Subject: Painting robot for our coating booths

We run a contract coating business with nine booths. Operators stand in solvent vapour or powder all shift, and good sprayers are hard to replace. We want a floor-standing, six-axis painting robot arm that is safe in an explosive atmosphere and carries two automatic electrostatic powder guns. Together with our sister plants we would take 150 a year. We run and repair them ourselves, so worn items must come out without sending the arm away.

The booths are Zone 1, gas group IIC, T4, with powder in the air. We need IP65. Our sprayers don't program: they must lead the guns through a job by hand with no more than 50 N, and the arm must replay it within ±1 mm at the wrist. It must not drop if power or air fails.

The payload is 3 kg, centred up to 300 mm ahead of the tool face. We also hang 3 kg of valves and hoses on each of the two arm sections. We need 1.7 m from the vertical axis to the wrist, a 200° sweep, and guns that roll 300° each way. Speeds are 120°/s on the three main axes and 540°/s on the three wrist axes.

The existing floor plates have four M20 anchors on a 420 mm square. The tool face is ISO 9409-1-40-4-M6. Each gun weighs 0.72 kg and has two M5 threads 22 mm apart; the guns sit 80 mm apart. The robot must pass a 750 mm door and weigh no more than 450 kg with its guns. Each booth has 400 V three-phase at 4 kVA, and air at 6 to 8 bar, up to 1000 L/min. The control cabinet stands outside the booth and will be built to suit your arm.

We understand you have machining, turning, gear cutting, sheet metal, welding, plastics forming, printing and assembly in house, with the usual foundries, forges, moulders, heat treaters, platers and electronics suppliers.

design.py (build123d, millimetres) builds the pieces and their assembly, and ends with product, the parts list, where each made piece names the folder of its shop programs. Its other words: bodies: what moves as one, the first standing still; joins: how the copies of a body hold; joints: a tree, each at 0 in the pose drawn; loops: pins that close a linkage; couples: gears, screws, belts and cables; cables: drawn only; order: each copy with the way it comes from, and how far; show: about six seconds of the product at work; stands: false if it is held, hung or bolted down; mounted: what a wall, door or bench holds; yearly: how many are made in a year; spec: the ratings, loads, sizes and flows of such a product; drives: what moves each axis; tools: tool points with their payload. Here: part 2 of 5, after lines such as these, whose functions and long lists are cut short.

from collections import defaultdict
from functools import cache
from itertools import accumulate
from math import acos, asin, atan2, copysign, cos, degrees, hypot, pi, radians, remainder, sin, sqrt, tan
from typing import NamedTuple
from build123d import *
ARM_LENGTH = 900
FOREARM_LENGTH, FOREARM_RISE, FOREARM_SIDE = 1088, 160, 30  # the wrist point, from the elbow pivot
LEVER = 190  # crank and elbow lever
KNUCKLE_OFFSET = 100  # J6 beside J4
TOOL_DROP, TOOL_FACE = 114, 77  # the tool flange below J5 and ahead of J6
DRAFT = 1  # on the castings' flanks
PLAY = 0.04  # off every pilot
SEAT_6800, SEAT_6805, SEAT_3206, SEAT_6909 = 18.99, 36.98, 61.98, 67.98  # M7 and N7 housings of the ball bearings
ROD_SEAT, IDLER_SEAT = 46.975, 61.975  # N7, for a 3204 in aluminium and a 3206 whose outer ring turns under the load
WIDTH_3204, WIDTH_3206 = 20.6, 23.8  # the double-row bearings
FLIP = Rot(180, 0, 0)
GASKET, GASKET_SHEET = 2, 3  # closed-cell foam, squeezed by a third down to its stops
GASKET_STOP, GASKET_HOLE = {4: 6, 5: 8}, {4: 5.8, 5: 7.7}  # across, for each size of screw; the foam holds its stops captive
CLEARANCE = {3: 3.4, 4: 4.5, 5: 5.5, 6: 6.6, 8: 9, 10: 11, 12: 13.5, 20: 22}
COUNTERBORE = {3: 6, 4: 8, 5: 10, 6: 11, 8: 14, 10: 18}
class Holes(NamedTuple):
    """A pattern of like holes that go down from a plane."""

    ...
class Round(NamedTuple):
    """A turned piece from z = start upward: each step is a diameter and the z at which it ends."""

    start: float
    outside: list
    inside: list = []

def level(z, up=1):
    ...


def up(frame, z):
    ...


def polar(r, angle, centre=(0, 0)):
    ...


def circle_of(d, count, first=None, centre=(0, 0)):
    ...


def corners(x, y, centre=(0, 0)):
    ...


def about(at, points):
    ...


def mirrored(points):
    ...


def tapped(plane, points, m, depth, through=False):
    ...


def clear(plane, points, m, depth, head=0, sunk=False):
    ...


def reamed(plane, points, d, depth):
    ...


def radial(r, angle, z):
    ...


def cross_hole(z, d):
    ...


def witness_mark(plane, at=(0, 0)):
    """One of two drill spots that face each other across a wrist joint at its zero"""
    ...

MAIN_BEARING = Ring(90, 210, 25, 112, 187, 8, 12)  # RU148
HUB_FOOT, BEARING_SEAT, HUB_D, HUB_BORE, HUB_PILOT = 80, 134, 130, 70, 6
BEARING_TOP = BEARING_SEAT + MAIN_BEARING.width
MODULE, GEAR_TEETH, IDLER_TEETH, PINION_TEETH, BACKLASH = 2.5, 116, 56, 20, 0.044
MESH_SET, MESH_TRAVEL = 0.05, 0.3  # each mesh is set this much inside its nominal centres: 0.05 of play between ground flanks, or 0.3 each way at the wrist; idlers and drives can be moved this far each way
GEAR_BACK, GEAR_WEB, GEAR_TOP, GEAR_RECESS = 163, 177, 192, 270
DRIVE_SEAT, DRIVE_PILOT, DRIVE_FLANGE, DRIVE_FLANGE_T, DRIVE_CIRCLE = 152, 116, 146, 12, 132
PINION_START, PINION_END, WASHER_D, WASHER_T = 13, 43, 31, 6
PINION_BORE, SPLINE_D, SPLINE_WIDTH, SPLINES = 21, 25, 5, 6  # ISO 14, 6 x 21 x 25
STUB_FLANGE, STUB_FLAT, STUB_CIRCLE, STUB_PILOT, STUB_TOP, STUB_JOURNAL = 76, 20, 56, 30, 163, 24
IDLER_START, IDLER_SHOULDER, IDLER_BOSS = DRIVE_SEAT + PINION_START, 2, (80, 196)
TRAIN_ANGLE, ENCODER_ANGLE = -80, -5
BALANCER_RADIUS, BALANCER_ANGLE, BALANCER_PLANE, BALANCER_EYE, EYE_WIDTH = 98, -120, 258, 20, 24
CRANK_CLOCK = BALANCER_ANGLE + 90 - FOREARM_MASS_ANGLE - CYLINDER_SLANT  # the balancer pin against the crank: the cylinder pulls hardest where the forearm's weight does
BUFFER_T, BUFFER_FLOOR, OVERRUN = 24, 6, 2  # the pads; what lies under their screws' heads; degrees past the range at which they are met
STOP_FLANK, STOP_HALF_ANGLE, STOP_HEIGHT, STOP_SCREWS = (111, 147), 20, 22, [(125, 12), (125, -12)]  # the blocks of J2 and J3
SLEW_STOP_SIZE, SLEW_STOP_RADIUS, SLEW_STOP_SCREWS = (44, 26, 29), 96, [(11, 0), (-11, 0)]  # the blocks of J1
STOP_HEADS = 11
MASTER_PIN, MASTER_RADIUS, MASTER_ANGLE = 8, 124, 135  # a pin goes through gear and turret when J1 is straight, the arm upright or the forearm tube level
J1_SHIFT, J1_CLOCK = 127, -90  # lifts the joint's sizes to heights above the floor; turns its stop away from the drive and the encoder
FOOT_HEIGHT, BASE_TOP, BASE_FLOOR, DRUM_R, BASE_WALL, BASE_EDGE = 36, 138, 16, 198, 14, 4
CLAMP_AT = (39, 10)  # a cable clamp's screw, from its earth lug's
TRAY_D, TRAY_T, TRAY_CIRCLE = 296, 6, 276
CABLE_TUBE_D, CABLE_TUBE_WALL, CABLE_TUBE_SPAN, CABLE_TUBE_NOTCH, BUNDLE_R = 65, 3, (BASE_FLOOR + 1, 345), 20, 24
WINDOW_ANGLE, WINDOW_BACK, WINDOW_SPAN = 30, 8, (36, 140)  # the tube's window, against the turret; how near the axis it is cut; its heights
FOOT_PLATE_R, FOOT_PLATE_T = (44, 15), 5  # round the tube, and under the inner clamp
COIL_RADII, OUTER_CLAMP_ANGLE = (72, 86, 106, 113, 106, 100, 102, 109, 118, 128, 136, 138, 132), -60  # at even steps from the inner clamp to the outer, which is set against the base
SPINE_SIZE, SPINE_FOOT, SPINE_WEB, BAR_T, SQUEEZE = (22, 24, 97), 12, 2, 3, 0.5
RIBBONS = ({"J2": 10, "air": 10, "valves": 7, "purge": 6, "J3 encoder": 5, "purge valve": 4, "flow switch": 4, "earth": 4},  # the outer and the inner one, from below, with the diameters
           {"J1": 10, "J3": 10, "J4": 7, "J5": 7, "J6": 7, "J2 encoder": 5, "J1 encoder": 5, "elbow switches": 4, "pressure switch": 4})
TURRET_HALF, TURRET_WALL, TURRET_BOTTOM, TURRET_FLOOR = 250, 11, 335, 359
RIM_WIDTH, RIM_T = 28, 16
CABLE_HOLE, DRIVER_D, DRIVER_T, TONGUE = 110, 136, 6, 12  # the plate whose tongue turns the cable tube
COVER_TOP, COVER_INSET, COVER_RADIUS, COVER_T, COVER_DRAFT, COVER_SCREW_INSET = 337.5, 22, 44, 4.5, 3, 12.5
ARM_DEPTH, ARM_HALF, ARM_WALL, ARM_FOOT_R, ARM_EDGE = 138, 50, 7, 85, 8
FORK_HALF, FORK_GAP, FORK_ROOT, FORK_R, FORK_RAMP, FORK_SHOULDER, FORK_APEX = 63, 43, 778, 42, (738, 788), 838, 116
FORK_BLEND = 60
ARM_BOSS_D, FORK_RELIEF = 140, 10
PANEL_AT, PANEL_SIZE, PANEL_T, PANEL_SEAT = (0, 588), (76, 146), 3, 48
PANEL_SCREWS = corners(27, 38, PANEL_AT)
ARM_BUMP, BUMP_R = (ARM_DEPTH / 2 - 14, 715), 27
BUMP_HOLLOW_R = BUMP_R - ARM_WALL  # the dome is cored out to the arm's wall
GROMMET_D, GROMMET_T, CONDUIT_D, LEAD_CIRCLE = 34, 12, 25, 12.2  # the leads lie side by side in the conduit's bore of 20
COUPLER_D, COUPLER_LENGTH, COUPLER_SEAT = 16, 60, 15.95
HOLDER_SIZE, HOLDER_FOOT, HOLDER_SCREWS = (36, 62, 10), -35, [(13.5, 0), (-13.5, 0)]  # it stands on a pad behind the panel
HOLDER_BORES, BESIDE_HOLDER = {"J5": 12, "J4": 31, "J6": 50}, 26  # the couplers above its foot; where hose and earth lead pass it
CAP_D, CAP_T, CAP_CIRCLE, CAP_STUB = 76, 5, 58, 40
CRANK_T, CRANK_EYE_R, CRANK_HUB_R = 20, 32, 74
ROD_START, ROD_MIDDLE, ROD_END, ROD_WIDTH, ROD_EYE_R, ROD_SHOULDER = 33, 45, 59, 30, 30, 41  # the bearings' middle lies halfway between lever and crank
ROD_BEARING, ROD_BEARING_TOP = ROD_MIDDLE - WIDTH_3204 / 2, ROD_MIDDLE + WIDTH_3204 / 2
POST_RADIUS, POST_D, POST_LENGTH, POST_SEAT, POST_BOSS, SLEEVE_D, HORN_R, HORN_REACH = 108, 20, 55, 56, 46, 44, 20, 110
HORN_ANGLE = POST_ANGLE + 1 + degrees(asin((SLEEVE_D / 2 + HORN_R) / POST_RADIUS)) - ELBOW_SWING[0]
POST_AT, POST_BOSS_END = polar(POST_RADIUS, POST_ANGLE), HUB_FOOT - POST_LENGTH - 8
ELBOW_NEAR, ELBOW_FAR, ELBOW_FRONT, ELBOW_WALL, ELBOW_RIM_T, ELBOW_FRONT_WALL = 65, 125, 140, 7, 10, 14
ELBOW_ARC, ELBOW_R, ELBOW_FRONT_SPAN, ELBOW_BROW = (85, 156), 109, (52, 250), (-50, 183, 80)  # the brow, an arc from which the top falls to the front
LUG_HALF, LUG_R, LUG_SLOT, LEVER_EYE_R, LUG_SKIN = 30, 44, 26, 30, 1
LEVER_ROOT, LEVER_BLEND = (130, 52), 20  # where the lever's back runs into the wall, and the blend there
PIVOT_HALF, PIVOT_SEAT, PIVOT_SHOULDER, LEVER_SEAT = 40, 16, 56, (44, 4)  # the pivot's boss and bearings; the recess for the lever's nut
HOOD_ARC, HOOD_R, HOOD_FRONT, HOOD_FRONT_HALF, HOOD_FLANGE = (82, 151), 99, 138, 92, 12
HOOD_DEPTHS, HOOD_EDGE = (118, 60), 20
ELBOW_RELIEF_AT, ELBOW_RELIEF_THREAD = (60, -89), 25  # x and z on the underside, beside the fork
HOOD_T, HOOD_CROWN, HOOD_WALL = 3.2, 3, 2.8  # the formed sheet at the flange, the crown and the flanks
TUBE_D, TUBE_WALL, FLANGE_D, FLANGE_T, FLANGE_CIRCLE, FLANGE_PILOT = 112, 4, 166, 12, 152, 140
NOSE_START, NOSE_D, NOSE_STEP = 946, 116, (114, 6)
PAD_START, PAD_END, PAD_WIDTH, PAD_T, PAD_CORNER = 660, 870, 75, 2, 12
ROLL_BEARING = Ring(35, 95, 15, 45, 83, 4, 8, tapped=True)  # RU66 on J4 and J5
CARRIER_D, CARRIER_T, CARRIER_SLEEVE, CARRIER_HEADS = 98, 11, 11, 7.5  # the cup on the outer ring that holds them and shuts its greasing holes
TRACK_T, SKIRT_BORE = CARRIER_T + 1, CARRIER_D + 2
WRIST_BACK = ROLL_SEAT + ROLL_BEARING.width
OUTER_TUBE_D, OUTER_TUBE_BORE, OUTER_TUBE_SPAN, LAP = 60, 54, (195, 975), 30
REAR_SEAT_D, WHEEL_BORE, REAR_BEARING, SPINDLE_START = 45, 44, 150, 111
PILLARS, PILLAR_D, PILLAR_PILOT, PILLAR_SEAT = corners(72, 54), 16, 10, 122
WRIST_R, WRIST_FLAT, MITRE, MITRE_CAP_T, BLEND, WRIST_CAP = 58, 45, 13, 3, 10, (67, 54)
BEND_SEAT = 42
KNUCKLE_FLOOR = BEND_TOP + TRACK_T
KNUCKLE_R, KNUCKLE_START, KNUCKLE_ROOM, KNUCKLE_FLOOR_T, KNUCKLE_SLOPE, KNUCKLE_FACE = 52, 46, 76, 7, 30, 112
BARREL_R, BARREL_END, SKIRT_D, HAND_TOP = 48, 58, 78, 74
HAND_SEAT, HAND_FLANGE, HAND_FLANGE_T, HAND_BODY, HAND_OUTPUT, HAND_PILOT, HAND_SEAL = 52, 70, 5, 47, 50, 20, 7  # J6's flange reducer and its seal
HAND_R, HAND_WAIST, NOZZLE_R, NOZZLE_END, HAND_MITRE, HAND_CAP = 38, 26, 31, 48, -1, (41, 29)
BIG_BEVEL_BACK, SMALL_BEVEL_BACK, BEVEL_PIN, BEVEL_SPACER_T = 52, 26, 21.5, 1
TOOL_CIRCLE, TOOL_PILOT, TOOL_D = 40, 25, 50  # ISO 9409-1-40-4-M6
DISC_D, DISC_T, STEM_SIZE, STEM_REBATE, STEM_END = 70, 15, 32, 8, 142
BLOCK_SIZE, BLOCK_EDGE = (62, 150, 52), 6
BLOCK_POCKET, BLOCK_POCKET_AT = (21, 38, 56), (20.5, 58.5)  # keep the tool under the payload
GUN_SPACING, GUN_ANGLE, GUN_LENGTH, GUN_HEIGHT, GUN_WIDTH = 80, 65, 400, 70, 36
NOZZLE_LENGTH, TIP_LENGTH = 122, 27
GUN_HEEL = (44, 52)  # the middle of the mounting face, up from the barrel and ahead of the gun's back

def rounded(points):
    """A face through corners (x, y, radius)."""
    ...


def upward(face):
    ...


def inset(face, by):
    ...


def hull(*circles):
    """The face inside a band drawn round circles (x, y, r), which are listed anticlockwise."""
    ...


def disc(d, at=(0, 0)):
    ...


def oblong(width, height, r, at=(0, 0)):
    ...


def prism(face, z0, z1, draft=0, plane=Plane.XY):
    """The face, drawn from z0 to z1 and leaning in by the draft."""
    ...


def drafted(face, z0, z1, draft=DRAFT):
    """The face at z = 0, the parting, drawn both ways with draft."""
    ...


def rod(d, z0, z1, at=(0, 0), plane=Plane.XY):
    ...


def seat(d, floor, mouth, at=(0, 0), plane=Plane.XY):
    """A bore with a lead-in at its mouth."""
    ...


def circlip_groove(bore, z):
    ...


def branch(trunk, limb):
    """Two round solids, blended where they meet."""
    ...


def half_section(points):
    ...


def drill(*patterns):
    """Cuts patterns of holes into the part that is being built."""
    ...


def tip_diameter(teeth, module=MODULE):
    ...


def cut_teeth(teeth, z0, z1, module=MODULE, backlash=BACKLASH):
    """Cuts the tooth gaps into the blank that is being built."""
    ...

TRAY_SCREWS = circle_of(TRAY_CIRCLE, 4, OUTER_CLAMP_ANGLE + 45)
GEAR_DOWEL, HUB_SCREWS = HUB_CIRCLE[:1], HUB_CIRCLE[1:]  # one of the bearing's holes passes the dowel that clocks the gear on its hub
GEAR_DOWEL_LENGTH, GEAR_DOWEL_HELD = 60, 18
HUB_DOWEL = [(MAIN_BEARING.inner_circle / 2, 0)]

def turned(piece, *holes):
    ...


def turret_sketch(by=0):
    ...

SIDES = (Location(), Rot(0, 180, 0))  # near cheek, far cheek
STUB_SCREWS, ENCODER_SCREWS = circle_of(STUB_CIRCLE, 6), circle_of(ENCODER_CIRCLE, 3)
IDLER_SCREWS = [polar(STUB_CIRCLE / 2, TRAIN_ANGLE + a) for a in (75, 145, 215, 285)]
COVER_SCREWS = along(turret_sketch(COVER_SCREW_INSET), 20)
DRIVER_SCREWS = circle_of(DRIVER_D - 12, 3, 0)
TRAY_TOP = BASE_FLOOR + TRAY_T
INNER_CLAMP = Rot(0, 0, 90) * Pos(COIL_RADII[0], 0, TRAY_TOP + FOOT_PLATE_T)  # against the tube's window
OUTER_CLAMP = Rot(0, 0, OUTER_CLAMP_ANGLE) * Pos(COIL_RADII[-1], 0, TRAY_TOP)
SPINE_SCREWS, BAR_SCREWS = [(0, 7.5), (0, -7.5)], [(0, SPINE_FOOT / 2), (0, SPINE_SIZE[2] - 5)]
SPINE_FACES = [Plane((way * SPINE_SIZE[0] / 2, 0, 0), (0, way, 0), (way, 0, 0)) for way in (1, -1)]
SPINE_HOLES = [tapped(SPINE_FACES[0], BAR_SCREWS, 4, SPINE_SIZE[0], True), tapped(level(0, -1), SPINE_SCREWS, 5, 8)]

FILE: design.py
TRAY_HOLES = [clear(level(TRAY_TOP), TRAY_SCREWS, 5, TRAY_T, sunk=True), clear(Plane(up(OUTER_CLAMP, -TRAY_T) * FLIP), SPINE_SCREWS, 5, TRAY_T, sunk=True)]
FOOT_PLATE_HOLES = clear(Plane(up(INNER_CLAMP, -FOOT_PLATE_T) * FLIP), SPINE_SCREWS, 5, FOOT_PLATE_T, sunk=True)


def stacked(ribbon, gap):
    """Where each lead's middle lies when they are laid side by side with that gap."""
    ends = accumulate(d + gap for d in ribbon.values())
    return {lead: end - gap - d / 2 for (lead, d), end in zip(ribbon.items(), ends)}


def spine_grooves(ribbon):
    return [(SPINE_FOOT + height, ribbon[lead]) for lead, height in stacked(ribbon, SPINE_WEB).items()]


def make_clamp_spine():
    """Each groove is a little shallower than its lead, which the bar squeezes."""
    with BuildPart() as part:
        extrude(oblong(*SPINE_SIZE[:2], 0), SPINE_SIZE[2])
        add([prism(oblong(SPINE_SIZE[1], d, 0, (0, height)), SQUEEZE - d, 0, plane=face) for face, ribbon in zip(SPINE_FACES, RIBBONS) for height, d in spine_grooves(ribbon)], mode=Mode.SUBTRACT)
        drill(*SPINE_HOLES)
    return part.part


def clamp_bar_sketch():
    return oblong(*SPINE_SIZE[1:], 2, (0, SPINE_SIZE[2] / 2)).cut(*(disc(CLEARANCE[4], p) for p in BAR_SCREWS)).face()


def make_clamp_bar():
    with BuildPart() as part:
        extrude(clamp_bar_sketch(), BAR_T)
    return part.part


def cable_tray_sketch():
    return disc(TRAY_D).cut(disc(CABLE_TUBE_D + 0.8)).face()


def make_cable_tray():
    """The coil and the tube's foot slide on it, and its bore guides the tube."""
    with BuildPart() as part:
        extrude(level(BASE_FLOOR) * cable_tray_sketch(), TRAY_T)
        drill(*TRAY_HOLES)
    return part.part


def foot_plate_sketch():
    return hull((0, 0, FOOT_PLATE_R[0]), (0, COIL_RADII[0], FOOT_PLATE_R[1])).cut(disc(CABLE_TUBE_D + 0.3)).face()


def make_foot_plate():
    """It is welded to the tube from above only, so that its underside stays flat."""
    with BuildPart() as part:
        extrude(level(TRAY_TOP) * foot_plate_sketch(), FOOT_PLATE_T)
        drill(FOOT_PLATE_HOLES)
    return part.part


def make_cable_tube():
    """It is drawn with its window toward x. The notch at its top is long enough for the scatter of the base's cast floor."""
    bottom, top = CABLE_TUBE_SPAN
    with BuildPart() as part:
        extrude(level(bottom) * disc(CABLE_TUBE_D).cut(disc(CABLE_TUBE_D - 2 * CABLE_TUBE_WALL)), top - bottom)
        add(prism(oblong(CABLE_TUBE_D, CABLE_TUBE_D + 2, 0, (WINDOW_BACK + CABLE_TUBE_D / 2, 0)), *WINDOW_SPAN), mode=Mode.SUBTRACT)
        add(prism(oblong(2 * CABLE_TUBE_NOTCH, TONGUE, TONGUE / 2, (top, 0)), 0, CABLE_TUBE_D, plane=radial(0, 0, 0)), mode=Mode.SUBTRACT)
    return part.part


def cable_driver_sketch():
    bore = disc(CABLE_TUBE_D + 0.8).cut(Rot(0, 0, WINDOW_ANGLE) * oblong(10, TONGUE - 0.5, 0, (CABLE_TUBE_D / 2 - CABLE_TUBE_WALL + 5, 0)))
    return disc(DRIVER_D).cut(bore, *(disc(CLEARANCE[4], p) for p in DRIVER_SCREWS)).face()


def make_cable_driver():
    with BuildPart() as part:
        extrude(cable_driver_sketch(), DRIVER_T)
    return part.part


COVER_FOOT = TURRET_HALF + GASKET
COVER_HOLES = [clear(level(COVER_FOOT + COVER_T), COVER_SCREWS, 5, COVER_T)]
RIM_INSET = 4


def cover_dome(under=0):
    dome = prism(turret_sketch(COVER_INSET + under), COVER_FOOT, COVER_TOP - under, COVER_DRAFT)
    return dome.fillet(COVER_RADIUS - under, dome.faces().sort_by(Axis.Z)[-1].edges())


def make_side_cover():
    with BuildPart() as part:
        add([prism(turret_sketch(RIM_INSET), COVER_FOOT, COVER_FOOT + COVER_T), cover_dome()])
        add(cover_dome(COVER_T), mode=Mode.SUBTRACT)
        drill(*COVER_HOLES)
    return part.part


def cover_gasket_sketch():
    return turret_sketch(RIM_INSET).cut(turret_sketch(RIM_WIDTH), *(disc(GASKET_HOLE[5], p) for p in COVER_SCREWS))


def make_cover_gasket():
    with BuildPart() as part:
        extrude(cover_gasket_sketch(), GASKET_SHEET)
    return part.part


# ================================================================ upper arm, crank and rod
PIVOT = (0, ARM_LENGTH)
CAP_SCREWS = circle_of(CAP_CIRCLE, 3, 90)
ARM_TOP_WALL = Plane((0, FORK_ROOT, 0), (1, 0, 0), (0, 1, 0))
ARM_FOOT = Plane(SIDES[1] * Pos(0, 0, HUB_FOOT) * Rot(0, 0, BALANCER_ANGLE))
ARM_HOLES = [tapped(ARM_FOOT, HUB_SCREWS, 8, 26), reamed(ARM_FOOT, HUB_DOWEL, 8, 11), tapped(level(PANEL_SEAT), PANEL_SCREWS, 4, 7), tapped(level(HOLDER_FOOT), about(PANEL_AT, HOLDER_SCREWS), 4, 9),
             reamed(level(POST_SEAT), [POST_AT], POST_D, POST_SEAT + POST_LENGTH - HUB_FOOT + 1),
             *(tapped(Plane(turn * Pos(0, 0, FORK_HALF)), about(PIVOT, CAP_SCREWS), 6, 13) for turn in SIDES)]


def arm_sketch():
    half = ARM_DEPTH / 2
    shank = rounded(mirrored([(half, 0), (half, FORK_SHOULDER, 60), (0, ARM_LENGTH + FORK_APEX, FORK_R)]))
    return shank.fuse(hull((0, 0, ARM_FOOT_R), (0, 170, half - 2))).face()


def arm_edge():
    """What the chamfer takes off one of the arm's long edges, from the ramp until it runs out in the fork's shoulder."""
    def corner(y, half):
        x = ARM_DEPTH / 2 - half * tan(radians(DRAFT))
        return Wire.make_polygon([(x - ARM_EDGE - 2, y, half + 2), (x + 2, y, half + 2), (x + 2, y, half - ARM_EDGE - 2)])

    return Solid.make_loft([corner(FORK_RAMP[0] - 1, ARM_HALF), corner(FORK_RAMP[0], ARM_HALF), corner(FORK_RAMP[1], FORK_HALF), corner(ARM_LENGTH, FORK_HALF)], ruled=True)


def arm_outer():
    width = [(ARM_HALF, -100), (ARM_HALF, FORK_RAMP[0]), (FORK_HALF, FORK_RAMP[1], FORK_BLEND), (FORK_HALF, 1000)]
    with BuildPart() as part:
        add(drafted(arm_sketch(), -FORK_HALF - 9, FORK_HALF + 9))
        add(prism(rounded(mirrored(width)), -100, 100, plane=Plane((0, 0, 0), (0, 0, -1), (1, 0, 0))), mode=Mode.INTERSECT)
        chamfer([e for e in part.edges() if abs(abs(e.center().Z) - ARM_HALF) < 1e-3 and e.center().Y < FORK_RAMP[0] - 1], ARM_EDGE)
        add([turn * edge for turn in SIDES for edge in (arm_edge(), arm_edge().mirror(Plane.YZ))], mode=Mode.SUBTRACT)
        add([prism(disc(ARM_BOSS_D), 1 - ARM_HALF, -HUB_FOOT, DRAFT), prism(disc(POST_BOSS, POST_AT), ARM_HALF - 1, POST_SEAT, 5)])
        with Locations(ARM_BUMP):
            Sphere(BUMP_R, rotation=(90, 0, 90))
    return part.part


def arm_room(reach=0):
    inner = ARM_HALF - ARM_WALL
    with BuildPart() as part:
        add(prism(inset(arm_sketch(), ARM_WALL + 1), -inner, inner))
        split(bisect_by=ARM_TOP_WALL.offset(-GROMMET_T), keep=Keep.BOTTOM)
        chamfer(part.edges().filter_by(lambda e: abs(abs(e.center().Z) - inner) < 1e-3), 6)
        add(prism(oblong(PANEL_SIZE[0] + 8, PANEL_SIZE[1] + 8, PANEL_SIZE[0] / 2 + 3, PANEL_AT), inner - 6, inner), mode=Mode.SUBTRACT)
        add([prism(disc(POST_BOSS, POST_AT), inner, POST_BOSS_END, 5), prism(oblong(HOLDER_SIZE[0] + 4, HOLDER_SIZE[2] + 2, 5, PANEL_AT), -inner, HOLDER_FOOT, 5)], mode=Mode.SUBTRACT)
        add(rod(HUB_BORE, 0, -HUB_FOOT - reach))
        add(prism(oblong(PANEL_SIZE[0] - 36, PANEL_SIZE[1] - 30, 19, PANEL_AT), 0, ARM_HALF + reach))
        add(rod(GROMMET_D, -GROMMET_T - 1, reach, plane=ARM_TOP_WALL))
        with Locations(ARM_BUMP):
            Sphere(BUMP_HOLLOW_R, rotation=(90, 0, 90))
    return part.part


def fork_gap():
    """The root's rear edge is relieved, so that the lever clears it with the elbow's buffer crushed"""
    gap = prism(rounded([(-FORK_GAP, FORK_ROOT, 8), (FORK_GAP, FORK_ROOT, 8), (FORK_GAP, 950), (-FORK_GAP, 950)]), -75, 75, plane=Plane((0, 0, 0), (0, 0, -1), (1, 0, 0)))
    x, y = ARM_DEPTH / 2 + 1, FORK_ROOT + 1
    return gap.fuse(prism(rounded([(x, y), (x - FORK_RELIEF - 2, y), (x, y - FORK_RELIEF - 2)]), -LUG_HALF - 4, LUG_HALF + 4))


def panel_sketch(by=0):
    return oblong(PANEL_SIZE[0] + 2 * by, PANEL_SIZE[1] + 2 * by, PANEL_SIZE[0] / 2 + by, PANEL_AT)


def make_upper_arm():
    with BuildPart() as part:
        add(arm_outer())
        add([arm_room(), fork_gap(), prism(panel_sketch(0.5), PANEL_SEAT, ARM_HALF), seat(MAIN_BEARING.bore, -HUB_PILOT - 1, 0, plane=ARM_FOOT)], mode=Mode.SUBTRACT)
        add([turn * seat(CAP_STUB, FORK_GAP, FORK_HALF, PIVOT) for turn in SIDES], mode=Mode.SUBTRACT)
        drill(*ARM_HOLES)
    return part.part


PANEL_HOLES = [clear(level(PANEL_T), PANEL_SCREWS, 4, PANEL_T, sunk=True)]


def make_arm_panel():
    with BuildPart() as part:
        extrude(panel_sketch(), PANEL_T)
        drill(*PANEL_HOLES)
    return part.part


HOLDER_HOLES = clear(Plane((0, HOLDER_SIZE[1], HOLDER_SIZE[2] / 2), (1, 0, 0), (0, 1, 0)), HOLDER_SCREWS, 4, HOLDER_SIZE[1])


def holder_sketch():
    return oblong(*HOLDER_SIZE[:2], 1, (0, HOLDER_SIZE[1] / 2))


def make_coupler_holder():
    with BuildPart() as part:
        extrude(holder_sketch(), HOLDER_SIZE[2])
        add([seat(COUPLER_SEAT, 0, HOLDER_SIZE[2], (0, y)) for y in HOLDER_BORES.values()], mode=Mode.SUBTRACT)
        drill(HOLDER_HOLES)
    return part.part


CRANK_BACK, CRANK_FOOT = HUB_FOOT - CRANK_T, level(HUB_FOOT).rotated((0, 0, CRANK_CLOCK))
CRANK_HOLES = [tapped(CRANK_FOOT, HUB_SCREWS, 8, 15), reamed(CRANK_FOOT, HUB_DOWEL, 8, 11), reamed(level(HUB_FOOT), [(LEVER, 0)], 20, CRANK_T)]


def crank_sketch():
    with BuildSketch() as sketch:
        Circle(CRANK_HUB_R)
        add([hull((0, 0, CRANK_EYE_R), (LEVER, 0, CRANK_EYE_R)), hull((0, 0, HORN_R), (*polar(HORN_REACH, HORN_ANGLE), HORN_R))])
        fillet(sketch.vertices().filter_by(lambda v: abs(hypot(v.X, v.Y) - CRANK_HUB_R) < 1e-3), 16)
    return sketch.face()


def make_crank():
    with BuildPart() as part:
        add(prism(crank_sketch(), CRANK_BACK, HUB_FOOT))
        add(seat(MAIN_BEARING.bore, HUB_FOOT - HUB_PILOT - 1, HUB_FOOT), mode=Mode.SUBTRACT)
        drill(*CRANK_HOLES)
    return part.part


def rod_sketch():
    with BuildSketch() as sketch:
        with Locations((0, ARM_LENGTH / 2)):
            Rectangle(ROD_WIDTH, ARM_LENGTH)
        with Locations((0, 0), PIVOT):
            Circle(ROD_EYE_R)
        fillet(sketch.vertices().filter_by(lambda v: abs(abs(v.X) - ROD_WIDTH / 2) < 1e-3), 12)
    return sketch.face()


def make_rod():
    with BuildPart() as part:
        add(prism(rod_sketch(), ROD_START, ROD_END))
        for at in ((0, 0), PIVOT):
            add([seat(ROD_SEAT, ROD_BEARING, ROD_END, at), rod(ROD_SHOULDER, ROD_START, ROD_BEARING, at), rod(*circlip_groove(47, ROD_BEARING_TOP), at)], mode=Mode.SUBTRACT)
    return part.part


# ================================================================ elbow and forearm
FOREARM_AXIS = Plane((0, FOREARM_RISE, -FOREARM_SIDE), (0, 0, 1), (-1, 0, 0))
FLANGE_SCREWS = circle_of(FLANGE_CIRCLE, 8)
LUG_BELOW = Plane((0, 0, 0), (1, 0, 0), (0, -1, 0))
LUG_SLOT_TOP = 44


@cache
def hood_sketch(by=0):
    front = 10 + HOOD_FLANGE
    x, y = front - HOOD_FRONT, HOOD_ARC[1]
    return hull((*HOOD_ARC, HOOD_R - by), (x, y + HOOD_FRONT_HALF - front, front - by), (x, y - HOOD_FRONT_HALF + front, front - by))


HOOD_SCREWS = [(round(x, 1), round(y, 1)) for x, y in
               [polar(HOOD_R - 6, a, HOOD_ARC) for a in (90, 30, -30, -90)] + [(x, HOOD_ARC[1] + way * y) for x, y in ((-20, 89.5), (-114, 86)) for way in (1, -1)]]
HOOD_FACES = (level(ELBOW_NEAR), level(-ELBOW_FAR, -1))


def elbow_underside(x, z):
    """The plane of the housing's drafted underside, at that place on its far half."""
    reach, rise = ELBOW_ARC[0] + ELBOW_FRONT - 10, ELBOW_ARC[1] - ELBOW_FRONT_SPAN[0] - 14
    slant = atan2(rise, reach) - acos((14 - ELBOW_R) / hypot(reach, rise))
    y = ELBOW_ARC[1] + (ELBOW_R + z * tan(radians(DRAFT)) - (x - ELBOW_ARC[0]) * cos(slant)) / sin(slant)
    return Plane((x, y, z), (-sin(slant), cos(slant), 0), (cos(slant), sin(slant), -tan(radians(DRAFT))))


ELBOW_RELIEF = elbow_underside(*ELBOW_RELIEF_AT)
ELBOW_HOLES = [tapped(HOOD_FACES[0], HOOD_SCREWS, 4, 8), tapped(HOOD_FACES[1], [(x, -y) for x, y in HOOD_SCREWS], 4, 8),
               tapped(FOREARM_AXIS.offset(ELBOW_FRONT), FLANGE_SCREWS, 6, 9.5),
               reamed(FOREARM_AXIS.offset(ELBOW_FRONT), PILLARS, PILLAR_PILOT, ELBOW_FRONT - PILLAR_SEAT)._replace(sink=2.24 * 6),
               tapped(ELBOW_RELIEF, [(0, 0)], ELBOW_RELIEF_THREAD, ELBOW_WALL + 2, True)]


def elbow_sketch(front=ELBOW_FRONT, by=0):
    low, high = ELBOW_FRONT_SPAN
    return hull((*ELBOW_ARC, ELBOW_R - by), (*ELBOW_BROW[:2], ELBOW_BROW[2] - by), (14 - front, high - 14, 14 - by), (14 - front, low + 14, 14 - by))


def lever_sketch():
    with BuildSketch() as sketch:
        add(rounded([(-LUG_R - 14, 70), (-LUG_R + 2, -LUG_R - 4, LUG_R), (34, -LUG_R + 1, LUG_R - 6), (62, -15, 50), (150, -17, 30), (LEVER, -LEVER_EYE_R + 4),
                     (LEVER, LEVER_EYE_R - 0.5), (ELBOW_ARC[0], 70)]))
        add([disc(2 * LEVER_EYE_R, (LEVER, 0)), disc(2 * ELBOW_R - 0.6, ELBOW_ARC)])
        fillet(sketch.vertices().sort_by_distance(LEVER_ROOT)[0], LEVER_BLEND)
    return sketch.face()


def elbow_outer(stock=0):
    with BuildPart() as part:
        add(drafted(elbow_sketch(ELBOW_FRONT + 4), -ELBOW_FAR - stock, ELBOW_NEAR + stock))
        add(prism(lever_sketch(), 0, LUG_HALF + LUG_SKIN, DRAFT))
        add(drafted(hull((0, 0, LUG_R + 1.5), (0, 50, LUG_R + 6)), -PIVOT_HALF, PIVOT_HALF))
    return part.part


def pillar_pads(stock=0):
    """They stand inside the front wall and run out to the cover faces, from where they are milled."""
    return [prism(oblong(60, PILLAR_D + 4, 0, (x + copysign(26 - PILLAR_D / 2, x), y)), PILLAR_SEAT - stock, ELBOW_FRONT, plane=FOREARM_AXIS) for x, y in PILLARS]


def elbow_opening():
    return (hood_sketch(HOOD_FLANGE + 1) & oblong(400, 400, 0, (200 - ELBOW_FRONT + ELBOW_FRONT_WALL + 1, 160))).face()


def elbow_room(stock=0):
    with BuildPart() as part:
        add(drafted(elbow_sketch(ELBOW_FRONT - ELBOW_FRONT_WALL + ELBOW_WALL, ELBOW_WALL), ELBOW_RIM_T + 4 - ELBOW_FAR, ELBOW_NEAR - ELBOW_RIM_T - 4))
        add(prism(elbow_opening(), -ELBOW_FAR - stock, ELBOW_NEAR + stock))
        add(pillar_pads(stock), mode=Mode.SUBTRACT)
    return part.part


def cable_way():
    return prism(oblong(124, LUG_SLOT, 11, (-10, 0)), -LUG_SLOT_TOP, 60, plane=LUG_BELOW).fuse(rod(GROMMET_D, -LUG_SLOT_TOP - GROMMET_T - 4, -LUG_SLOT_TOP, plane=LUG_BELOW))


def make_elbow_housing():
    with BuildPart() as part:
        add(elbow_outer())
        split(bisect_by=FOREARM_AXIS.offset(ELBOW_FRONT), keep=Keep.BOTTOM)
        add([elbow_room(), seat(FLANGE_PILOT, ELBOW_FRONT - ELBOW_FRONT_WALL - 2, ELBOW_FRONT, plane=FOREARM_AXIS)], mode=Mode.SUBTRACT)
        add([turn * seat(SEAT_3206, PIVOT_SEAT, PIVOT_HALF) for turn in SIDES], mode=Mode.SUBTRACT)
        add([rod(PIVOT_SHOULDER, -PIVOT_SEAT, PIVOT_SEAT), rod(20, 0, LUG_HALF, (LEVER, 0)), rod(LEVER_SEAT[0], LUG_HALF, LUG_HALF + LUG_SKIN, (LEVER, 0)), rod(LEVER_SEAT[0], 0, LEVER_SEAT[1], (LEVER, 0))], mode=Mode.SUBTRACT)
        add(cable_way(), mode=Mode.SUBTRACT)
        drill(*ELBOW_HOLES)
    return part.part


def hood_dome(depth, under=0):
    r, front, lean = HOOD_R - HOOD_FLANGE + 1 - under, HOOD_FLANGE - HOOD_FRONT - 2 + under, depth * tan(radians(COVER_DRAFT))
    solid = prism(hull((*HOOD_ARC, r), (front - 90, HOOD_ARC[1], r - 10)), 0, depth - under, COVER_DRAFT)
    solid = solid.fillet(HOOD_EDGE - under, solid.faces().sort_by(Axis.Z)[-1].edges())
    nose = rounded([(front, 0), (300, 0), (300, depth + 9), (front + lean + 19, depth - under * tan(pi / 8) + 9), (front + lean, depth - under * tan(pi / 8) - 10, 8 - under)])
    cutter = prism(nose, -300, 0, plane=Plane.XZ)
    skin, cut = solid.shell(), solid & cutter
    return cut.fillet(5 - under, [e for e in cut.edges() if e.center().Z > 1 and max(s.distance_to(e @ 0.5) for s in (skin, cutter.shell())) < 1e-3])


def hood_room(depth):
    return hood_dome(depth - HOOD_CROWN + HOOD_WALL, HOOD_WALL)


HOOD_HOLES = clear(level(HOOD_T), HOOD_SCREWS, 4, HOOD_T)


def hood(depth):
    with BuildPart() as part:
        add([prism(hood_sketch(), 0, HOOD_T), hood_dome(depth)])
        fillet(part.faces().filter_by_position(Axis.Z, HOOD_T - 0.01, HOOD_T + 0.01)[0].inner_wires()[0].edges(), 1.2)
        add(hood_room(depth), mode=Mode.SUBTRACT)
        drill(HOOD_HOLES)
    return part.part


def make_deep_elbow_cover():
    return hood(HOOD_DEPTHS[0])


def make_shallow_elbow_cover():
    return hood(HOOD_DEPTHS[1])


def hood_gasket_sketch():
    return hood_sketch().cut(hood_sketch(HOOD_FLANGE + 1), *(disc(GASKET_HOLE[4], p) for p in HOOD_SCREWS))


def make_elbow_gasket():
    with BuildPart() as part:
        extrude(hood_gasket_sketch(), GASKET_SHEET)
    return part.part


TUBE_START, TUBE_BORE = ELBOW_FRONT + FLANGE_T, TUBE_D - 2 * TUBE_WALL
GLUE_GAP = 0.3  # on the diameter, in a drawn bore; the ends are bonded on a mandrel that lines up their bearing seats


def lap_screws(d, *heights):
    """Two screws across each bonded lap, which earth the tube and back up the bond"""
    return [radial(d / 2, angle, z) for z in heights for angle in (180, 270)]


def lap_holes(planes, wall):
    return [clear(plane, [(0, 0)], 4, wall + 1, sunk=True) for plane in planes]


def lap_threads(planes, wall, through=True):
    return [tapped(plane.offset(-wall), [(0, 0)], 4, 7, through) for plane in planes]


TUBE_SCREWS = lap_screws(TUBE_D, TUBE_START + 29), lap_screws(TUBE_D, NOSE_START - LAP / 2)
TUBE_HOLES = lap_holes(TUBE_SCREWS[0] + TUBE_SCREWS[1], TUBE_WALL)


def make_forearm_tube():
    with BuildPart() as part:
        extrude(level(TUBE_START) * disc(TUBE_D).cut(disc(TUBE_BORE)), NOSE_START - TUBE_START)
        drill(*TUBE_HOLES)
    return part.part


def make_forearm_pad():
    """A rolled doubler that takes the 3 kg of valves and hoses that the forearm may carry. Its adhesive conducts."""
    r = TUBE_D / 2
    skin = Face.extrude(Edge.make_three_point_arc(*((*polar(r, a), PAD_START - 1) for a in (0, 90, 180))), (0, 0, PAD_END - PAD_START + 2))
    outline = oblong(PAD_WIDTH, PAD_END - PAD_START, PAD_CORNER, (0, (PAD_START + PAD_END) / 2))
    with BuildPart() as part:
        thicken((skin & prism(outline, -TUBE_D, 0, plane=Plane.XZ)).face(), PAD_T, normal_override=(0, 1, 0))
    return part.part


# ================================================================ wrist housings
# The wrist housing is drawn about the wrist point, z forward and x along J5.
BEND_AXIS = Plane((0, 0, 0), (0, 0, -1), (1, 0, 0))
WRIST_REAR = WRIST_BACK + TRACK_T - FOREARM_LENGTH
MITRE_FACE = Plane(Vector(-1, 0, 1).normalized() * MITRE, (1, 0, 1), (-1, 0, 1))
MITRE_SCREWS = corners(17, 44)
ROLL_SCREWS, ROLL_RACE_SCREWS = circle_of(ROLL_BEARING.inner_circle, ROLL_BEARING.count), circle_of(ROLL_BEARING.outer_circle, ROLL_BEARING.count)
WRIST_REAR_WALL, WRIST_MOUTH, WRIST_FLAT_END = 16, 68, 68
BEVEL_KEY = BIG_BEVEL_BACK - 11
GRUB_WAY = Holes(BEND_AXIS.offset(BEND_SEAT), [(BEVEL_KEY, 0)], 8, BEND_SEAT - WRIST_MOUTH / 2 + 1)  # to the tube bevel's set screw; J5's bearing shuts it
WRIST_HOLES = [tapped(BEND_AXIS.offset(BEND_SEAT), ROLL_RACE_SCREWS, 4, 8), tapped(MITRE_FACE, MITRE_SCREWS, 3, 6),
               clear(level(WRIST_REAR, -1), ROLL_SCREWS, 4, WRIST_REAR_WALL), GRUB_WAY]
WRIST_MARKS = [witness_mark(radial(WRIST_R, 270, WRIST_REAR + 3)), witness_mark(BEND_AXIS.offset(WRIST_FLAT), (KNUCKLE_R + 3, 0))]


def wrist_outer(stock=0):
    with BuildPart() as part:
        add(branch(Rot(0, 0, 180) * rod(2 * WRIST_R, WRIST_REAR - stock, 110), rod(2 * WRIST_R - 4, 0, 90, plane=BEND_AXIS)))
        split(bisect_by=MITRE_FACE.offset(stock), keep=Keep.BOTTOM)
        add(rod(300, 0, 120).cut(rod(2 * WRIST_R + 1, -150, 150, plane=BEND_AXIS)), mode=Mode.SUBTRACT)
        split(bisect_by=BEND_AXIS.offset(WRIST_R + 1), keep=Keep.BOTTOM)
    return part.part

def make_wrist_housing():
    with BuildPart() as part:
        add(wrist_outer())
        add(prism(oblong(200, 200, 0, (WRIST_FLAT_END - 100, 0)), WRIST_FLAT, 80, plane=BEND_AXIS), mode=Mode.SUBTRACT)
        add([rod(WRIST_MOUTH, WRIST_REAR + WRIST_REAR_WALL, WRIST_R + 2), rod(WRIST_MOUTH - 1, 0, WRIST_FLAT, plane=BEND_AXIS)], mode=Mode.SUBTRACT)
        add([seat(ROLL_BEARING.outer, BEND_SEAT, WRIST_FLAT, plane=BEND_AXIS), seat(ROLL_BEARING.bore, WRIST_REAR + WRIST_REAR_WALL, WRIST_REAR)], mode=Mode.SUBTRACT)
        drill(*WRIST_HOLES, *WRIST_MARKS)
    return part.part


# The knuckle is drawn about J5, with J6 along -y.
HAND_AXIS = Plane((0, 0, KNUCKLE_OFFSET), (1, 0, 0), (0, -1, 0))
KNUCKLE_MITRE = Plane((0, 0, KNUCKLE_FACE), (1, 0, 0), (0, sin(radians(KNUCKLE_SLOPE)), cos(radians(KNUCKLE_SLOPE))))
KNUCKLE_CAP_SCREWS = corners(40, 22)
HAND_SCREWS, HAND_FLANGE_SCREWS = circle_of(28, 6), circle_of(60, 8)
KNUCKLE_WEB = KNUCKLE_FLOOR + KNUCKLE_FLOOR_T
KNUCKLE_HOLES = [clear(level(KNUCKLE_WEB), ROLL_SCREWS, 4, KNUCKLE_FLOOR_T), tapped(HAND_AXIS.offset(HAND_SEAT), HAND_FLANGE_SCREWS, 3, 8), tapped(KNUCKLE_MITRE, KNUCKLE_CAP_SCREWS, 3, 6)]
KNUCKLE_MARKS = [witness_mark(radial(KNUCKLE_R, 0, KNUCKLE_START + 3)), witness_mark(Plane(HAND_AXIS.location * radial(SKIRT_D / 2, 90, HAND_TOP - 4).location))]


def knuckle_outer(stock=0):
    with BuildPart() as part:
        add(branch(rod(2 * KNUCKLE_R, 20, 190), rod(2 * BARREL_R, 0, 90, plane=Plane(HAND_AXIS.origin, (0, 0, 1), HAND_AXIS.z_dir))))
        for end in (KNUCKLE_MITRE, level(KNUCKLE_START, -1), HAND_AXIS.offset(HAND_TOP - 1)):
            split(bisect_by=end.offset(stock), keep=Keep.BOTTOM)
    return part.part


def make_knuckle():
    with BuildPart() as part:
        add(knuckle_outer())
        add(rod(3 * BARREL_R, BARREL_END, HAND_TOP, plane=HAND_AXIS).cut(rod(SKIRT_D, BARREL_END, HAND_TOP, plane=HAND_AXIS)), mode=Mode.SUBTRACT)
        add(seat(SKIRT_BORE, KNUCKLE_FLOOR, KNUCKLE_START), mode=Mode.SUBTRACT)
        add([rod(KNUCKLE_ROOM, KNUCKLE_WEB, 160), seat(ROLL_BEARING.bore, KNUCKLE_WEB, KNUCKLE_FLOOR)], mode=Mode.SUBTRACT)
        add([seat(HAND_FLANGE, HAND_SEAT, HAND_TOP - 1, plane=HAND_AXIS), seat(HAND_BODY, 26, HAND_SEAT, plane=HAND_AXIS)], mode=Mode.SUBTRACT)
        drill(*KNUCKLE_HOLES, *KNUCKLE_MARKS)
    return part.part


def knuckle_cap_sketch():
    return Face(Wire([Edge.make_ellipse((KNUCKLE_R - 2) / cos(radians(KNUCKLE_SLOPE)), KNUCKLE_R - 2)])).rotate(Axis.Z, 90)


def wrist_cap_sketch():
    return Face(Wire([Edge.make_ellipse(*WRIST_CAP)]))


def hand_cap_sketch():
    return Face(Wire([Edge.make_ellipse(*HAND_CAP)]))


def cap(sketch, screws):
    with BuildPart() as part:
        extrude(upward(sketch), MITRE_CAP_T)
        drill(clear(level(MITRE_CAP_T), screws, 3, MITRE_CAP_T, sunk=True))
    return part.part


def make_knuckle_cap():
    return cap(knuckle_cap_sketch(), KNUCKLE_CAP_SCREWS)


def make_wrist_cap():
    return cap(wrist_cap_sketch(), MITRE_SCREWS)


# The wrist elbow is drawn about J6, z away from J5 and x toward the tool.
TOOL_AXIS = Plane((0, 0, TOOL_DROP), (0, 0, -1), (1, 0, 0))
HAND_SLOPE = Plane(Vector(0, 0, TOOL_DROP) + Vector(-1, 0, 1).normalized() * HAND_MITRE, (1, 0, 1), (-1, 0, 1))
HAND_HEADS, TOOL_DOWEL, HAND_CAP_SCREWS = HAND_TOP + 10, [(0, 15)], [(0, 23), (0, -23)]
HAND_TAPER = (HAND_R - HAND_WAIST) / (TOOL_DROP - HAND_TOP)
HAND_HOLES = [Holes(level(TOOL_DROP + NOZZLE_R), HAND_SCREWS, CLEARANCE[3], TOOL_DROP + NOZZLE_R - HAND_TOP, bore=(8, TOOL_DROP + NOZZLE_R - HAND_HEADS)),
              tapped(TOOL_AXIS.offset(NOZZLE_END - 7), [(0, 0)], 8, 16), reamed(TOOL_AXIS.offset(NOZZLE_END), TOOL_DOWEL, 4, 7)]
HAND_CAP_HOLES, HAND_MARK = tapped(HAND_SLOPE, HAND_CAP_SCREWS, 3, 6), witness_mark(radial(HAND_R - 4 * HAND_TAPER, 270, HAND_TOP + 5))


def hand_outer(stock=0):
    with BuildPart() as part:
        stem = Solid.make_cone(HAND_R + 10 * HAND_TAPER, HAND_WAIST, TOOL_DROP - HAND_TOP + 10, level(HAND_TOP - 10))
        add(branch(rod(2 * NOZZLE_R, -70, NOZZLE_END + stock, plane=Plane(TOOL_AXIS.origin, (0, 0, 1), TOOL_AXIS.z_dir)), stem))
        for end in (HAND_SLOPE, level(HAND_TOP - stock, -1)):
            split(bisect_by=end, keep=Keep.BOTTOM)
    return part.part


def make_wrist_elbow():
    with BuildPart() as part:
        add(hand_outer())
        add([rod(90, HAND_TOP, HAND_TOP + 1).cut(rod(38, HAND_TOP, HAND_TOP + 1)), seat(HAND_PILOT, HAND_TOP + 5, HAND_TOP), seat(20, NOZZLE_END - 7, NOZZLE_END, plane=TOOL_AXIS)], mode=Mode.SUBTRACT)
        drill(*HAND_HOLES, HAND_CAP_HOLES, HAND_MARK)
    return part.part


def make_hand_cap():
    """Shuts the screws' wells, in which powder would gather."""
    return cap(hand_cap_sketch(), HAND_CAP_SCREWS)


# ================================================================ gun bracket and guns
# The bracket's joint faces are left bare of anodising, so that it is earthed through the tool flange.
TOOL_SCREWS, STEM_DOWEL = circle_of(TOOL_CIRCLE, 4), [(10.5, 0)]
GUN_FLANGE = Round(-7, [(DISC_D, DISC_T)], [(TOOL_D + 0.4, 0), (COUNTERBORE[8], 8.5), (CLEARANCE[8], DISC_T)])
GUN_FLANGE_HOLES = [clear(level(DISC_T), TOOL_SCREWS, 6, DISC_T, head=6.5), reamed(level(DISC_T), STEM_DOWEL, 4, 6), reamed(level(0, -1), [(TOOL_CIRCLE / 2, 0)], 6, 7)]
STEM_HOLES = [h for face in (level(DISC_T, -1), level(STEM_END)) for h in (tapped(face, [(0, 0)], 8, 16), reamed(face, STEM_DOWEL, 4, 7))]
BLOCK_FACE = STEM_END + BLOCK_SIZE[2]
GUN_SCREWS = corners(11, GUN_SPACING / 2)
BLOCK_HOLES = [clear(level(BLOCK_FACE), [(0, 0)], 8, BLOCK_SIZE[2], head=24), clear(level(STEM_END, -1), GUN_SCREWS, 5, BLOCK_SIZE[2], head=22),
               reamed(level(STEM_END, -1), STEM_DOWEL, 4, 6)]


def make_gun_flange():
    return turned(GUN_FLANGE, *GUN_FLANGE_HOLES)


def make_gun_stem():
    with BuildPart() as part:
        with BuildSketch(level(DISC_T)):
            Rectangle(STEM_SIZE, STEM_SIZE - 2 * STEM_REBATE)
            Rectangle(STEM_SIZE - 2 * STEM_REBATE, STEM_SIZE)
        extrude(amount=STEM_END - DISC_T)
        drill(*STEM_HOLES)
    return part.part


BLOCK_UNDERSIDE = Plane((-BLOCK_SIZE[0] / 2, 0, STEM_END + BLOCK_SIZE[2] / 2), (0, 1, 0), (-1, 0, 0))


def block_sketch(width, height):
    return rounded([(i * x, j * y) for i, j in ((1, 1), (-1, 1), (-1, -1), (1, -1)) for x, y in ((width / 2, height / 2 - BLOCK_EDGE), (width / 2 - BLOCK_EDGE, height / 2))[::i * j]])


def block_pockets():
    return [oblong(*BLOCK_POCKET[:2], 6.5, (way * y, 0)) for y in BLOCK_POCKET_AT for way in (1, -1)]


def make_cross_block():
    width, length, depth = BLOCK_SIZE
    with BuildPart() as part:
        add(prism(block_sketch(width, length), STEM_END, BLOCK_FACE))
        add(prism(block_sketch(length, depth), -width, 0, plane=BLOCK_UNDERSIDE), mode=Mode.INTERSECT)
        add(prism(block_sketch(width, depth), -length, length, plane=Plane((0, 0, STEM_END + depth / 2), (1, 0, 0), (0, 1, 0))), mode=Mode.INTERSECT)
        add([prism(face, -BLOCK_POCKET[2], 0, plane=BLOCK_UNDERSIDE) for face in block_pockets()], mode=Mode.SUBTRACT)
        drill(*BLOCK_HOLES)
    return part.part


# A gun is drawn with its barrel along z and its fin toward x.
GUN_MOUNT = Plane((GUN_HEEL[0], 0, GUN_HEEL[1]), (cos(radians(GUN_ANGLE)), 0, sin(radians(GUN_ANGLE))), (sin(radians(GUN_ANGLE)), 0, -cos(radians(GUN_ANGLE))))
GUN_HOLES = [tapped(GUN_MOUNT, [(11, 0), (-11, 0)], 5, 12)]


def make_gun_body():
    r, top = GUN_WIDTH / 2, GUN_HEIGHT - GUN_WIDTH / 2
    with BuildPart() as part:
        add(prism(rounded([(0, 1), (top, 1), (top, GUN_LENGTH - 1, 45), (0, GUN_LENGTH - 1)]), 1 - r, r - 1, plane=Plane.XZ))
        fillet(part.edges().filter_by(lambda e: e.center().X > 1 and abs(e.center().Y) > 1 and e.center().Z > 2), 9)
        split(bisect_by=GUN_MOUNT, keep=Keep.BOTTOM)
        add(rod(GUN_WIDTH, 0, GUN_LENGTH))
        add(rod(10, 0, GUN_LENGTH), mode=Mode.SUBTRACT)
        drill(*GUN_HOLES)
    return part.part


def make_gun_nozzle():
    with BuildPart() as part:
        revolve(Plane.XZ * rounded([(5, 0), (17, 0), (16.5, 70, 150), (9.5, NOZZLE_LENGTH), (5, NOZZLE_LENGTH)]), Axis.Z)
    return part.part


def make_gun_tip():
    with BuildPart() as part:
        revolve(half_section(Round(0, [(14, TIP_LENGTH)], [(8, TIP_LENGTH)])), Axis.Z)
        add(prism(oblong(2, 16, 0), TIP_LENGTH - 14, TIP_LENGTH), mode=Mode.SUBTRACT)  # spreads the powder into a fan
    return part.part


def make_hose_nipple():
    return turned(Round(-34, [(13, 0)], [(9, 0)]))


def make_nipple_nut():
    return turned(Round(-14, [(19, -5), (24, 0)], [(13, 0)]))


# ================================================================ main joints: made pieces
HUB = Round(HUB_FOOT - HUB_PILOT, [(MAIN_BEARING.bore - 2 * PLAY, HUB_FOOT), (HUB_D, BEARING_SEAT), (MAIN_BEARING.bore - PLAY / 2, GEAR_BACK + 2)], [(HUB_BORE, GEAR_BACK + 2)])
HUB_HOLES = [clear(level(BEARING_SEAT), HUB_SCREWS, 8, BEARING_SEAT - HUB_FOOT), reamed(level(BEARING_SEAT), GEAR_DOWEL, 8, GEAR_DOWEL_HELD + 1), reamed(level(HUB_FOOT, -1), HUB_DOWEL, 8, 11)]
GEAR = Round(BEARING_TOP, [(140, GEAR_BACK), (tip_diameter(GEAR_TEETH), GEAR_TOP)], [(MAIN_BEARING.bore, GEAR_WEB), (GEAR_RECESS, GEAR_TOP)])
PIN_SPOT, PIN_PILOT, GEAR_EARTH, SLEW_STRIKER = (BALANCER_RADIUS, 0), 40, (-85, 0), Rot(0, 0, -J1_CLOCK) * Pos(SLEW_STOP_RADIUS, 0, GEAR_WEB)
GEAR_HOLES = [clear(level(GEAR_WEB), HUB_SCREWS, 8, GEAR_WEB - BEARING_TOP), tapped(level(GEAR_WEB), [PIN_SPOT], 12, GEAR_WEB - GEAR_BACK, True)._replace(bore=(PIN_PILOT, 2)),
              tapped(level(GEAR_WEB), [(-x, y) for x, y in STOP_SCREWS], 10, GEAR_WEB - GEAR_BACK, True), tapped(Plane(SLEW_STRIKER), SLEW_STOP_SCREWS, 10, GEAR_WEB - GEAR_BACK, True),
              reamed(level(GEAR_WEB), [polar(MASTER_RADIUS, MASTER_ANGLE)], MASTER_PIN, GEAR_WEB - GEAR_BACK), tapped(level(GEAR_WEB), [GEAR_EARTH], 6, GEAR_WEB - GEAR_BACK, True),
              tapped(level(GEAR_WEB), [(GEAR_EARTH[0] - CLAMP_AT[1], CLAMP_AT[0])], 4, 8), reamed(level(GEAR_WEB), GEAR_DOWEL, 8, GEAR_WEB - BEARING_TOP)]
PINION = Round(PINION_START, [(tip_diameter(PINION_TEETH), PINION_END)], [(PINION_BORE, PINION_END - WASHER_T), (WASHER_D + 1, PINION_END)])
IDLER_BEARING = IDLER_START + IDLER_SHOULDER
IDLER_BEARING_TOP, ECCENTRIC_TOP = IDLER_BEARING + WIDTH_3206, GEAR_TOP + 2
IDLER = Round(IDLER_START, [(tip_diameter(IDLER_TEETH), GEAR_TOP), IDLER_BOSS], [(PIVOT_SHOULDER, IDLER_BEARING), (IDLER_SEAT, IDLER_BOSS[1])])
IDLER_GROOVE = circlip_groove(62, IDLER_BEARING_TOP)
ECCENTRIC = Round(IDLER_BEARING + 0.5, [(30 - PLAY / 4, IDLER_BEARING_TOP), (40, IDLER_BEARING_TOP + 1), (46, ECCENTRIC_TOP)], [(STUB_JOURNAL - 4, ECCENTRIC_TOP)])
ECCENTRIC_HOLES = [Holes(level(ECCENTRIC_TOP), circle_of(39, 2), 4, ECCENTRIC_TOP - IDLER_BEARING_TOP)]  # for a pin spanner
STUB_FOOT = [(STUB_PILOT - PLAY, DRIVE_SEAT), (STUB_FLANGE, STUB_TOP)]
IDLER_STUB = Round(DRIVE_SEAT - 8, [*STUB_FOOT, (38, IDLER_BEARING), (STUB_JOURNAL - PLAY / 4, ECCENTRIC_TOP - 1)])
EYE_START, EYE_END = BALANCER_PLANE - EYE_WIDTH / 2, BALANCER_PLANE + EYE_WIDTH / 2 + 0.3
ANCHOR_POST = Round(DRIVE_SEAT - 8, [*STUB_FOOT, (42, EYE_START), (BALANCER_EYE - PLAY, EYE_END)])
STUB_HOLES = clear(level(STUB_TOP), STUB_SCREWS, 6, STUB_TOP - DRIVE_SEAT, head=6.5)
IDLER_STUB_HOLES = [STUB_HOLES._replace(points=IDLER_SCREWS), tapped(level(ECCENTRIC_TOP - 1), [(0, 0)], 8, 16)]
ANCHOR_POST_HOLES = [STUB_HOLES, tapped(level(EYE_END), [(0, 0)], 8, 16)]
PIN_FOOT = 68  # the balancer pin stands on a wide ring, so that the cylinder's pull does not rock it
BALANCER_PIN = Round(GEAR_WEB - 1.5, [(PIN_PILOT - PLAY, GEAR_WEB), (PIN_FOOT, GEAR_TOP), (40, EYE_START), (BALANCER_EYE - PLAY, EYE_END)], [(13, EYE_END)])
END_WASHER = Round(0, [(WASHER_D, WASHER_T)], [(CLEARANCE[8], WASHER_T)])
END_WASHER_HOLES = [clear(level(WASHER_T), [(0, 0)], 8, WASHER_T, sunk=True)]
ENCODER_SHAFT, ENCODER_TEETH, ENCODER_PIN = 8, (19, 31), 14
ENCODER_PINION = Round(9, [(24, ENCODER_TEETH[0]), (tip_diameter(PINION_TEETH), ENCODER_TEETH[1])], [(ENCODER_SHAFT, ENCODER_TEETH[1])])
ENCODER_PINION_HOLES = [cross_hole(ENCODER_PIN, 24)]
CABLE_COLLAR = Round(GEAR_BACK + 3, [(MAIN_BEARING.bore + 0.08, GEAR_WEB), (97, GEAR_WEB + 4)], [(HUB_BORE, GEAR_WEB + 4)])  # its seat is knurled
STOP_FACES = [Plane(Rot(0, 0, way * STOP_HALF_ANGLE) * Plane((sum(STOP_FLANK) / 2, -way * BUFFER_T / 2, STOP_HEIGHT / 2), (1, 0, 0), (0, way, 0)).location) for way in (1, -1)]
STOP_HOLES = [clear(level(STOP_HEIGHT), STOP_SCREWS, 10, STOP_HEIGHT, head=STOP_HEADS), *(tapped(face, [(0, 0)], 5, 8) for face in STOP_FACES)]
SLEW_STOP_FACE = Plane((0, SLEW_STOP_SIZE[1] / 2, SLEW_STOP_SIZE[2] / 2), (1, 0, 0), (0, 1, 0))
SLEW_STOP_HOLES = [clear(level(SLEW_STOP_SIZE[2]), SLEW_STOP_SCREWS, 10, SLEW_STOP_SIZE[2], head=STOP_HEADS), tapped(SLEW_STOP_FACE, [(0, 0)], 5, 8)]


def make_joint_hub():
    return turned(HUB, *HUB_HOLES)


def spur_gear(blank, teeth, span, *holes):
    with BuildPart() as part:
        revolve(half_section(blank), Axis.Z)
        cut_teeth(teeth, *span)
        if holes:
            drill(*holes)
    return part.part


def make_main_gear():
    return spur_gear(GEAR, GEAR_TEETH, (GEAR_BACK, GEAR_TOP), *GEAR_HOLES)


def key_sketch(width, top):
    return oblong(top, width, 0, (top / 2, 0))


def spline_points(width=SPLINE_WIDTH, top=SPLINE_D / 2):
    """The outline of the splines, run on inward until their flanks meet."""
    root = width / 2 / tan(pi / SPLINES)
    return [tuple(Vector(x, y).rotate(Axis.Z, 360 * k / SPLINES))[:2] for k in range(SPLINES) for x, y in ((root, -width / 2), (top, -width / 2), (top, width / 2))]


def make_pinion():
    with BuildPart() as part:
        revolve(half_section(PINION), Axis.Z)
        cut_teeth(PINION_TEETH, PINION_START, PINION_END)
        add(prism(rounded(spline_points()), PINION_START, PINION_END), mode=Mode.SUBTRACT)
    return part.part


def make_idler():
    """Its bearing is shut in between the shoulder and a circlip."""
    with BuildPart() as part:
        revolve(half_section(IDLER), Axis.Z)
        cut_teeth(IDLER_TEETH, IDLER_START, GEAR_TOP)
        add(rod(*IDLER_GROOVE), mode=Mode.SUBTRACT)
    return part.part


def make_encoder_pinion():
    return spur_gear(ENCODER_PINION, PINION_TEETH, ENCODER_TEETH, *ENCODER_PINION_HOLES)


def make_idler_stub():
    with BuildPart() as part:
        revolve(half_section(IDLER_STUB), Axis.Z)
        split(bisect_by=radial(STUB_FLAT, TRAIN_ANGLE, 0), keep=Keep.BOTTOM)  # clears the clutch
        drill(*IDLER_STUB_HOLES)
    return part.part


def make_idler_eccentric():
    """Turned on its stub, it moves the idler into the large gear; the end washer then clamps it."""
    with BuildPart() as part:
        revolve(half_section(ECCENTRIC), Axis.Z)
        add(seat(STUB_JOURNAL, ECCENTRIC_TOP, ECCENTRIC.start, (MESH_TRAVEL, 0)), mode=Mode.SUBTRACT)
        drill(*ECCENTRIC_HOLES)
    return part.part


def stop_sketch():
    """Its flanks lie so that two blocks meet the pad between them squarely."""
    flank = [Vector(x, -BUFFER_T / 2).rotate(Axis.Z, STOP_HALF_ANGLE) for x in STOP_FLANK]
    return rounded([(p.X, -p.Y) for p in flank] + [(p.X, p.Y) for p in flank[::-1]])


def make_stop_block():
    with BuildPart() as part:
        extrude(stop_sketch(), STOP_HEIGHT)
        drill(*STOP_HOLES)
    return part.part


def make_slewing_stop():
    with BuildPart() as part:
        extrude(oblong(*SLEW_STOP_SIZE[:2], 3), SLEW_STOP_SIZE[2])
        drill(*SLEW_STOP_HOLES)
    return part.part


def make_anchor_post():
    return turned(ANCHOR_POST, *ANCHOR_POST_HOLES)


def make_balancer_pin():
    return turned(BALANCER_PIN)


def make_end_washer():
    return turned(END_WASHER, *END_WASHER_HOLES)


def make_cable_collar():
    return turned(CABLE_COLLAR)


# ================================================================ linkage pins
PIN_HEAD, PIN_TOP = 27, ROD_BEARING_TOP + 6
LEVER_THREAD, LEVER_KEY, LEVER_SOCKET = (-15, 12), 12, PIN_TOP - 14  # M20 x 1.5; the hexagon key that holds it, and where its socket ends
LEVER_PIN = Round(LEVER_THREAD[0], [(20 - PLAY / 2, ROD_BEARING_TOP), (PIN_HEAD, PIN_TOP)], [(LEVER_KEY, PIN_TOP)])
ROD_SPACER = Round(LUG_HALF, [(40, ROD_START - 1), (PIN_HEAD, ROD_BEARING)], [(20.1, ROD_BEARING)])
CAP_TOP = FORK_HALF + CAP_T
PIVOT_CAP = Round(PIVOT_SEAT, [(30 - PLAY / 4, PIVOT_SEAT + WIDTH_3206), (38, FORK_GAP), (CAP_STUB - PLAY / 2, FORK_HALF), (CAP_D, CAP_TOP)])
PIVOT_CAP_HOLES = [clear(level(CAP_TOP), CAP_SCREWS, 6, CAP_T, sunk=True), tapped(level(CAP_TOP), [(0, 0)], 10, 14)]  # the middle thread takes a puller


def make_lever_pin():
    with BuildPart() as part:
        revolve(half_section(LEVER_PIN), Axis.Z)
        add(hexagon(LEVER_KEY + 0.1, LEVER_SOCKET, PIN_TOP), mode=Mode.SUBTRACT)
    return part.part


def make_rod_spacer():
    return turned(ROD_SPACER)


def make_pivot_cap():
    return turned(PIVOT_CAP, *PIVOT_CAP_HOLES)


# ================================================================ forearm ends and wrist drive line
FLANGE_BACK, REAR_BEARING_END, NOSE_END = ELBOW_FRONT - 12, REAR_BEARING + 12, WRIST_BACK + CARRIER_T
TUBE_SEAL, TUBE_SEAL_SEAT = (52, 68, 8), REAR_BEARING_END + 5  # DIN 3760: the pressurised room ends here
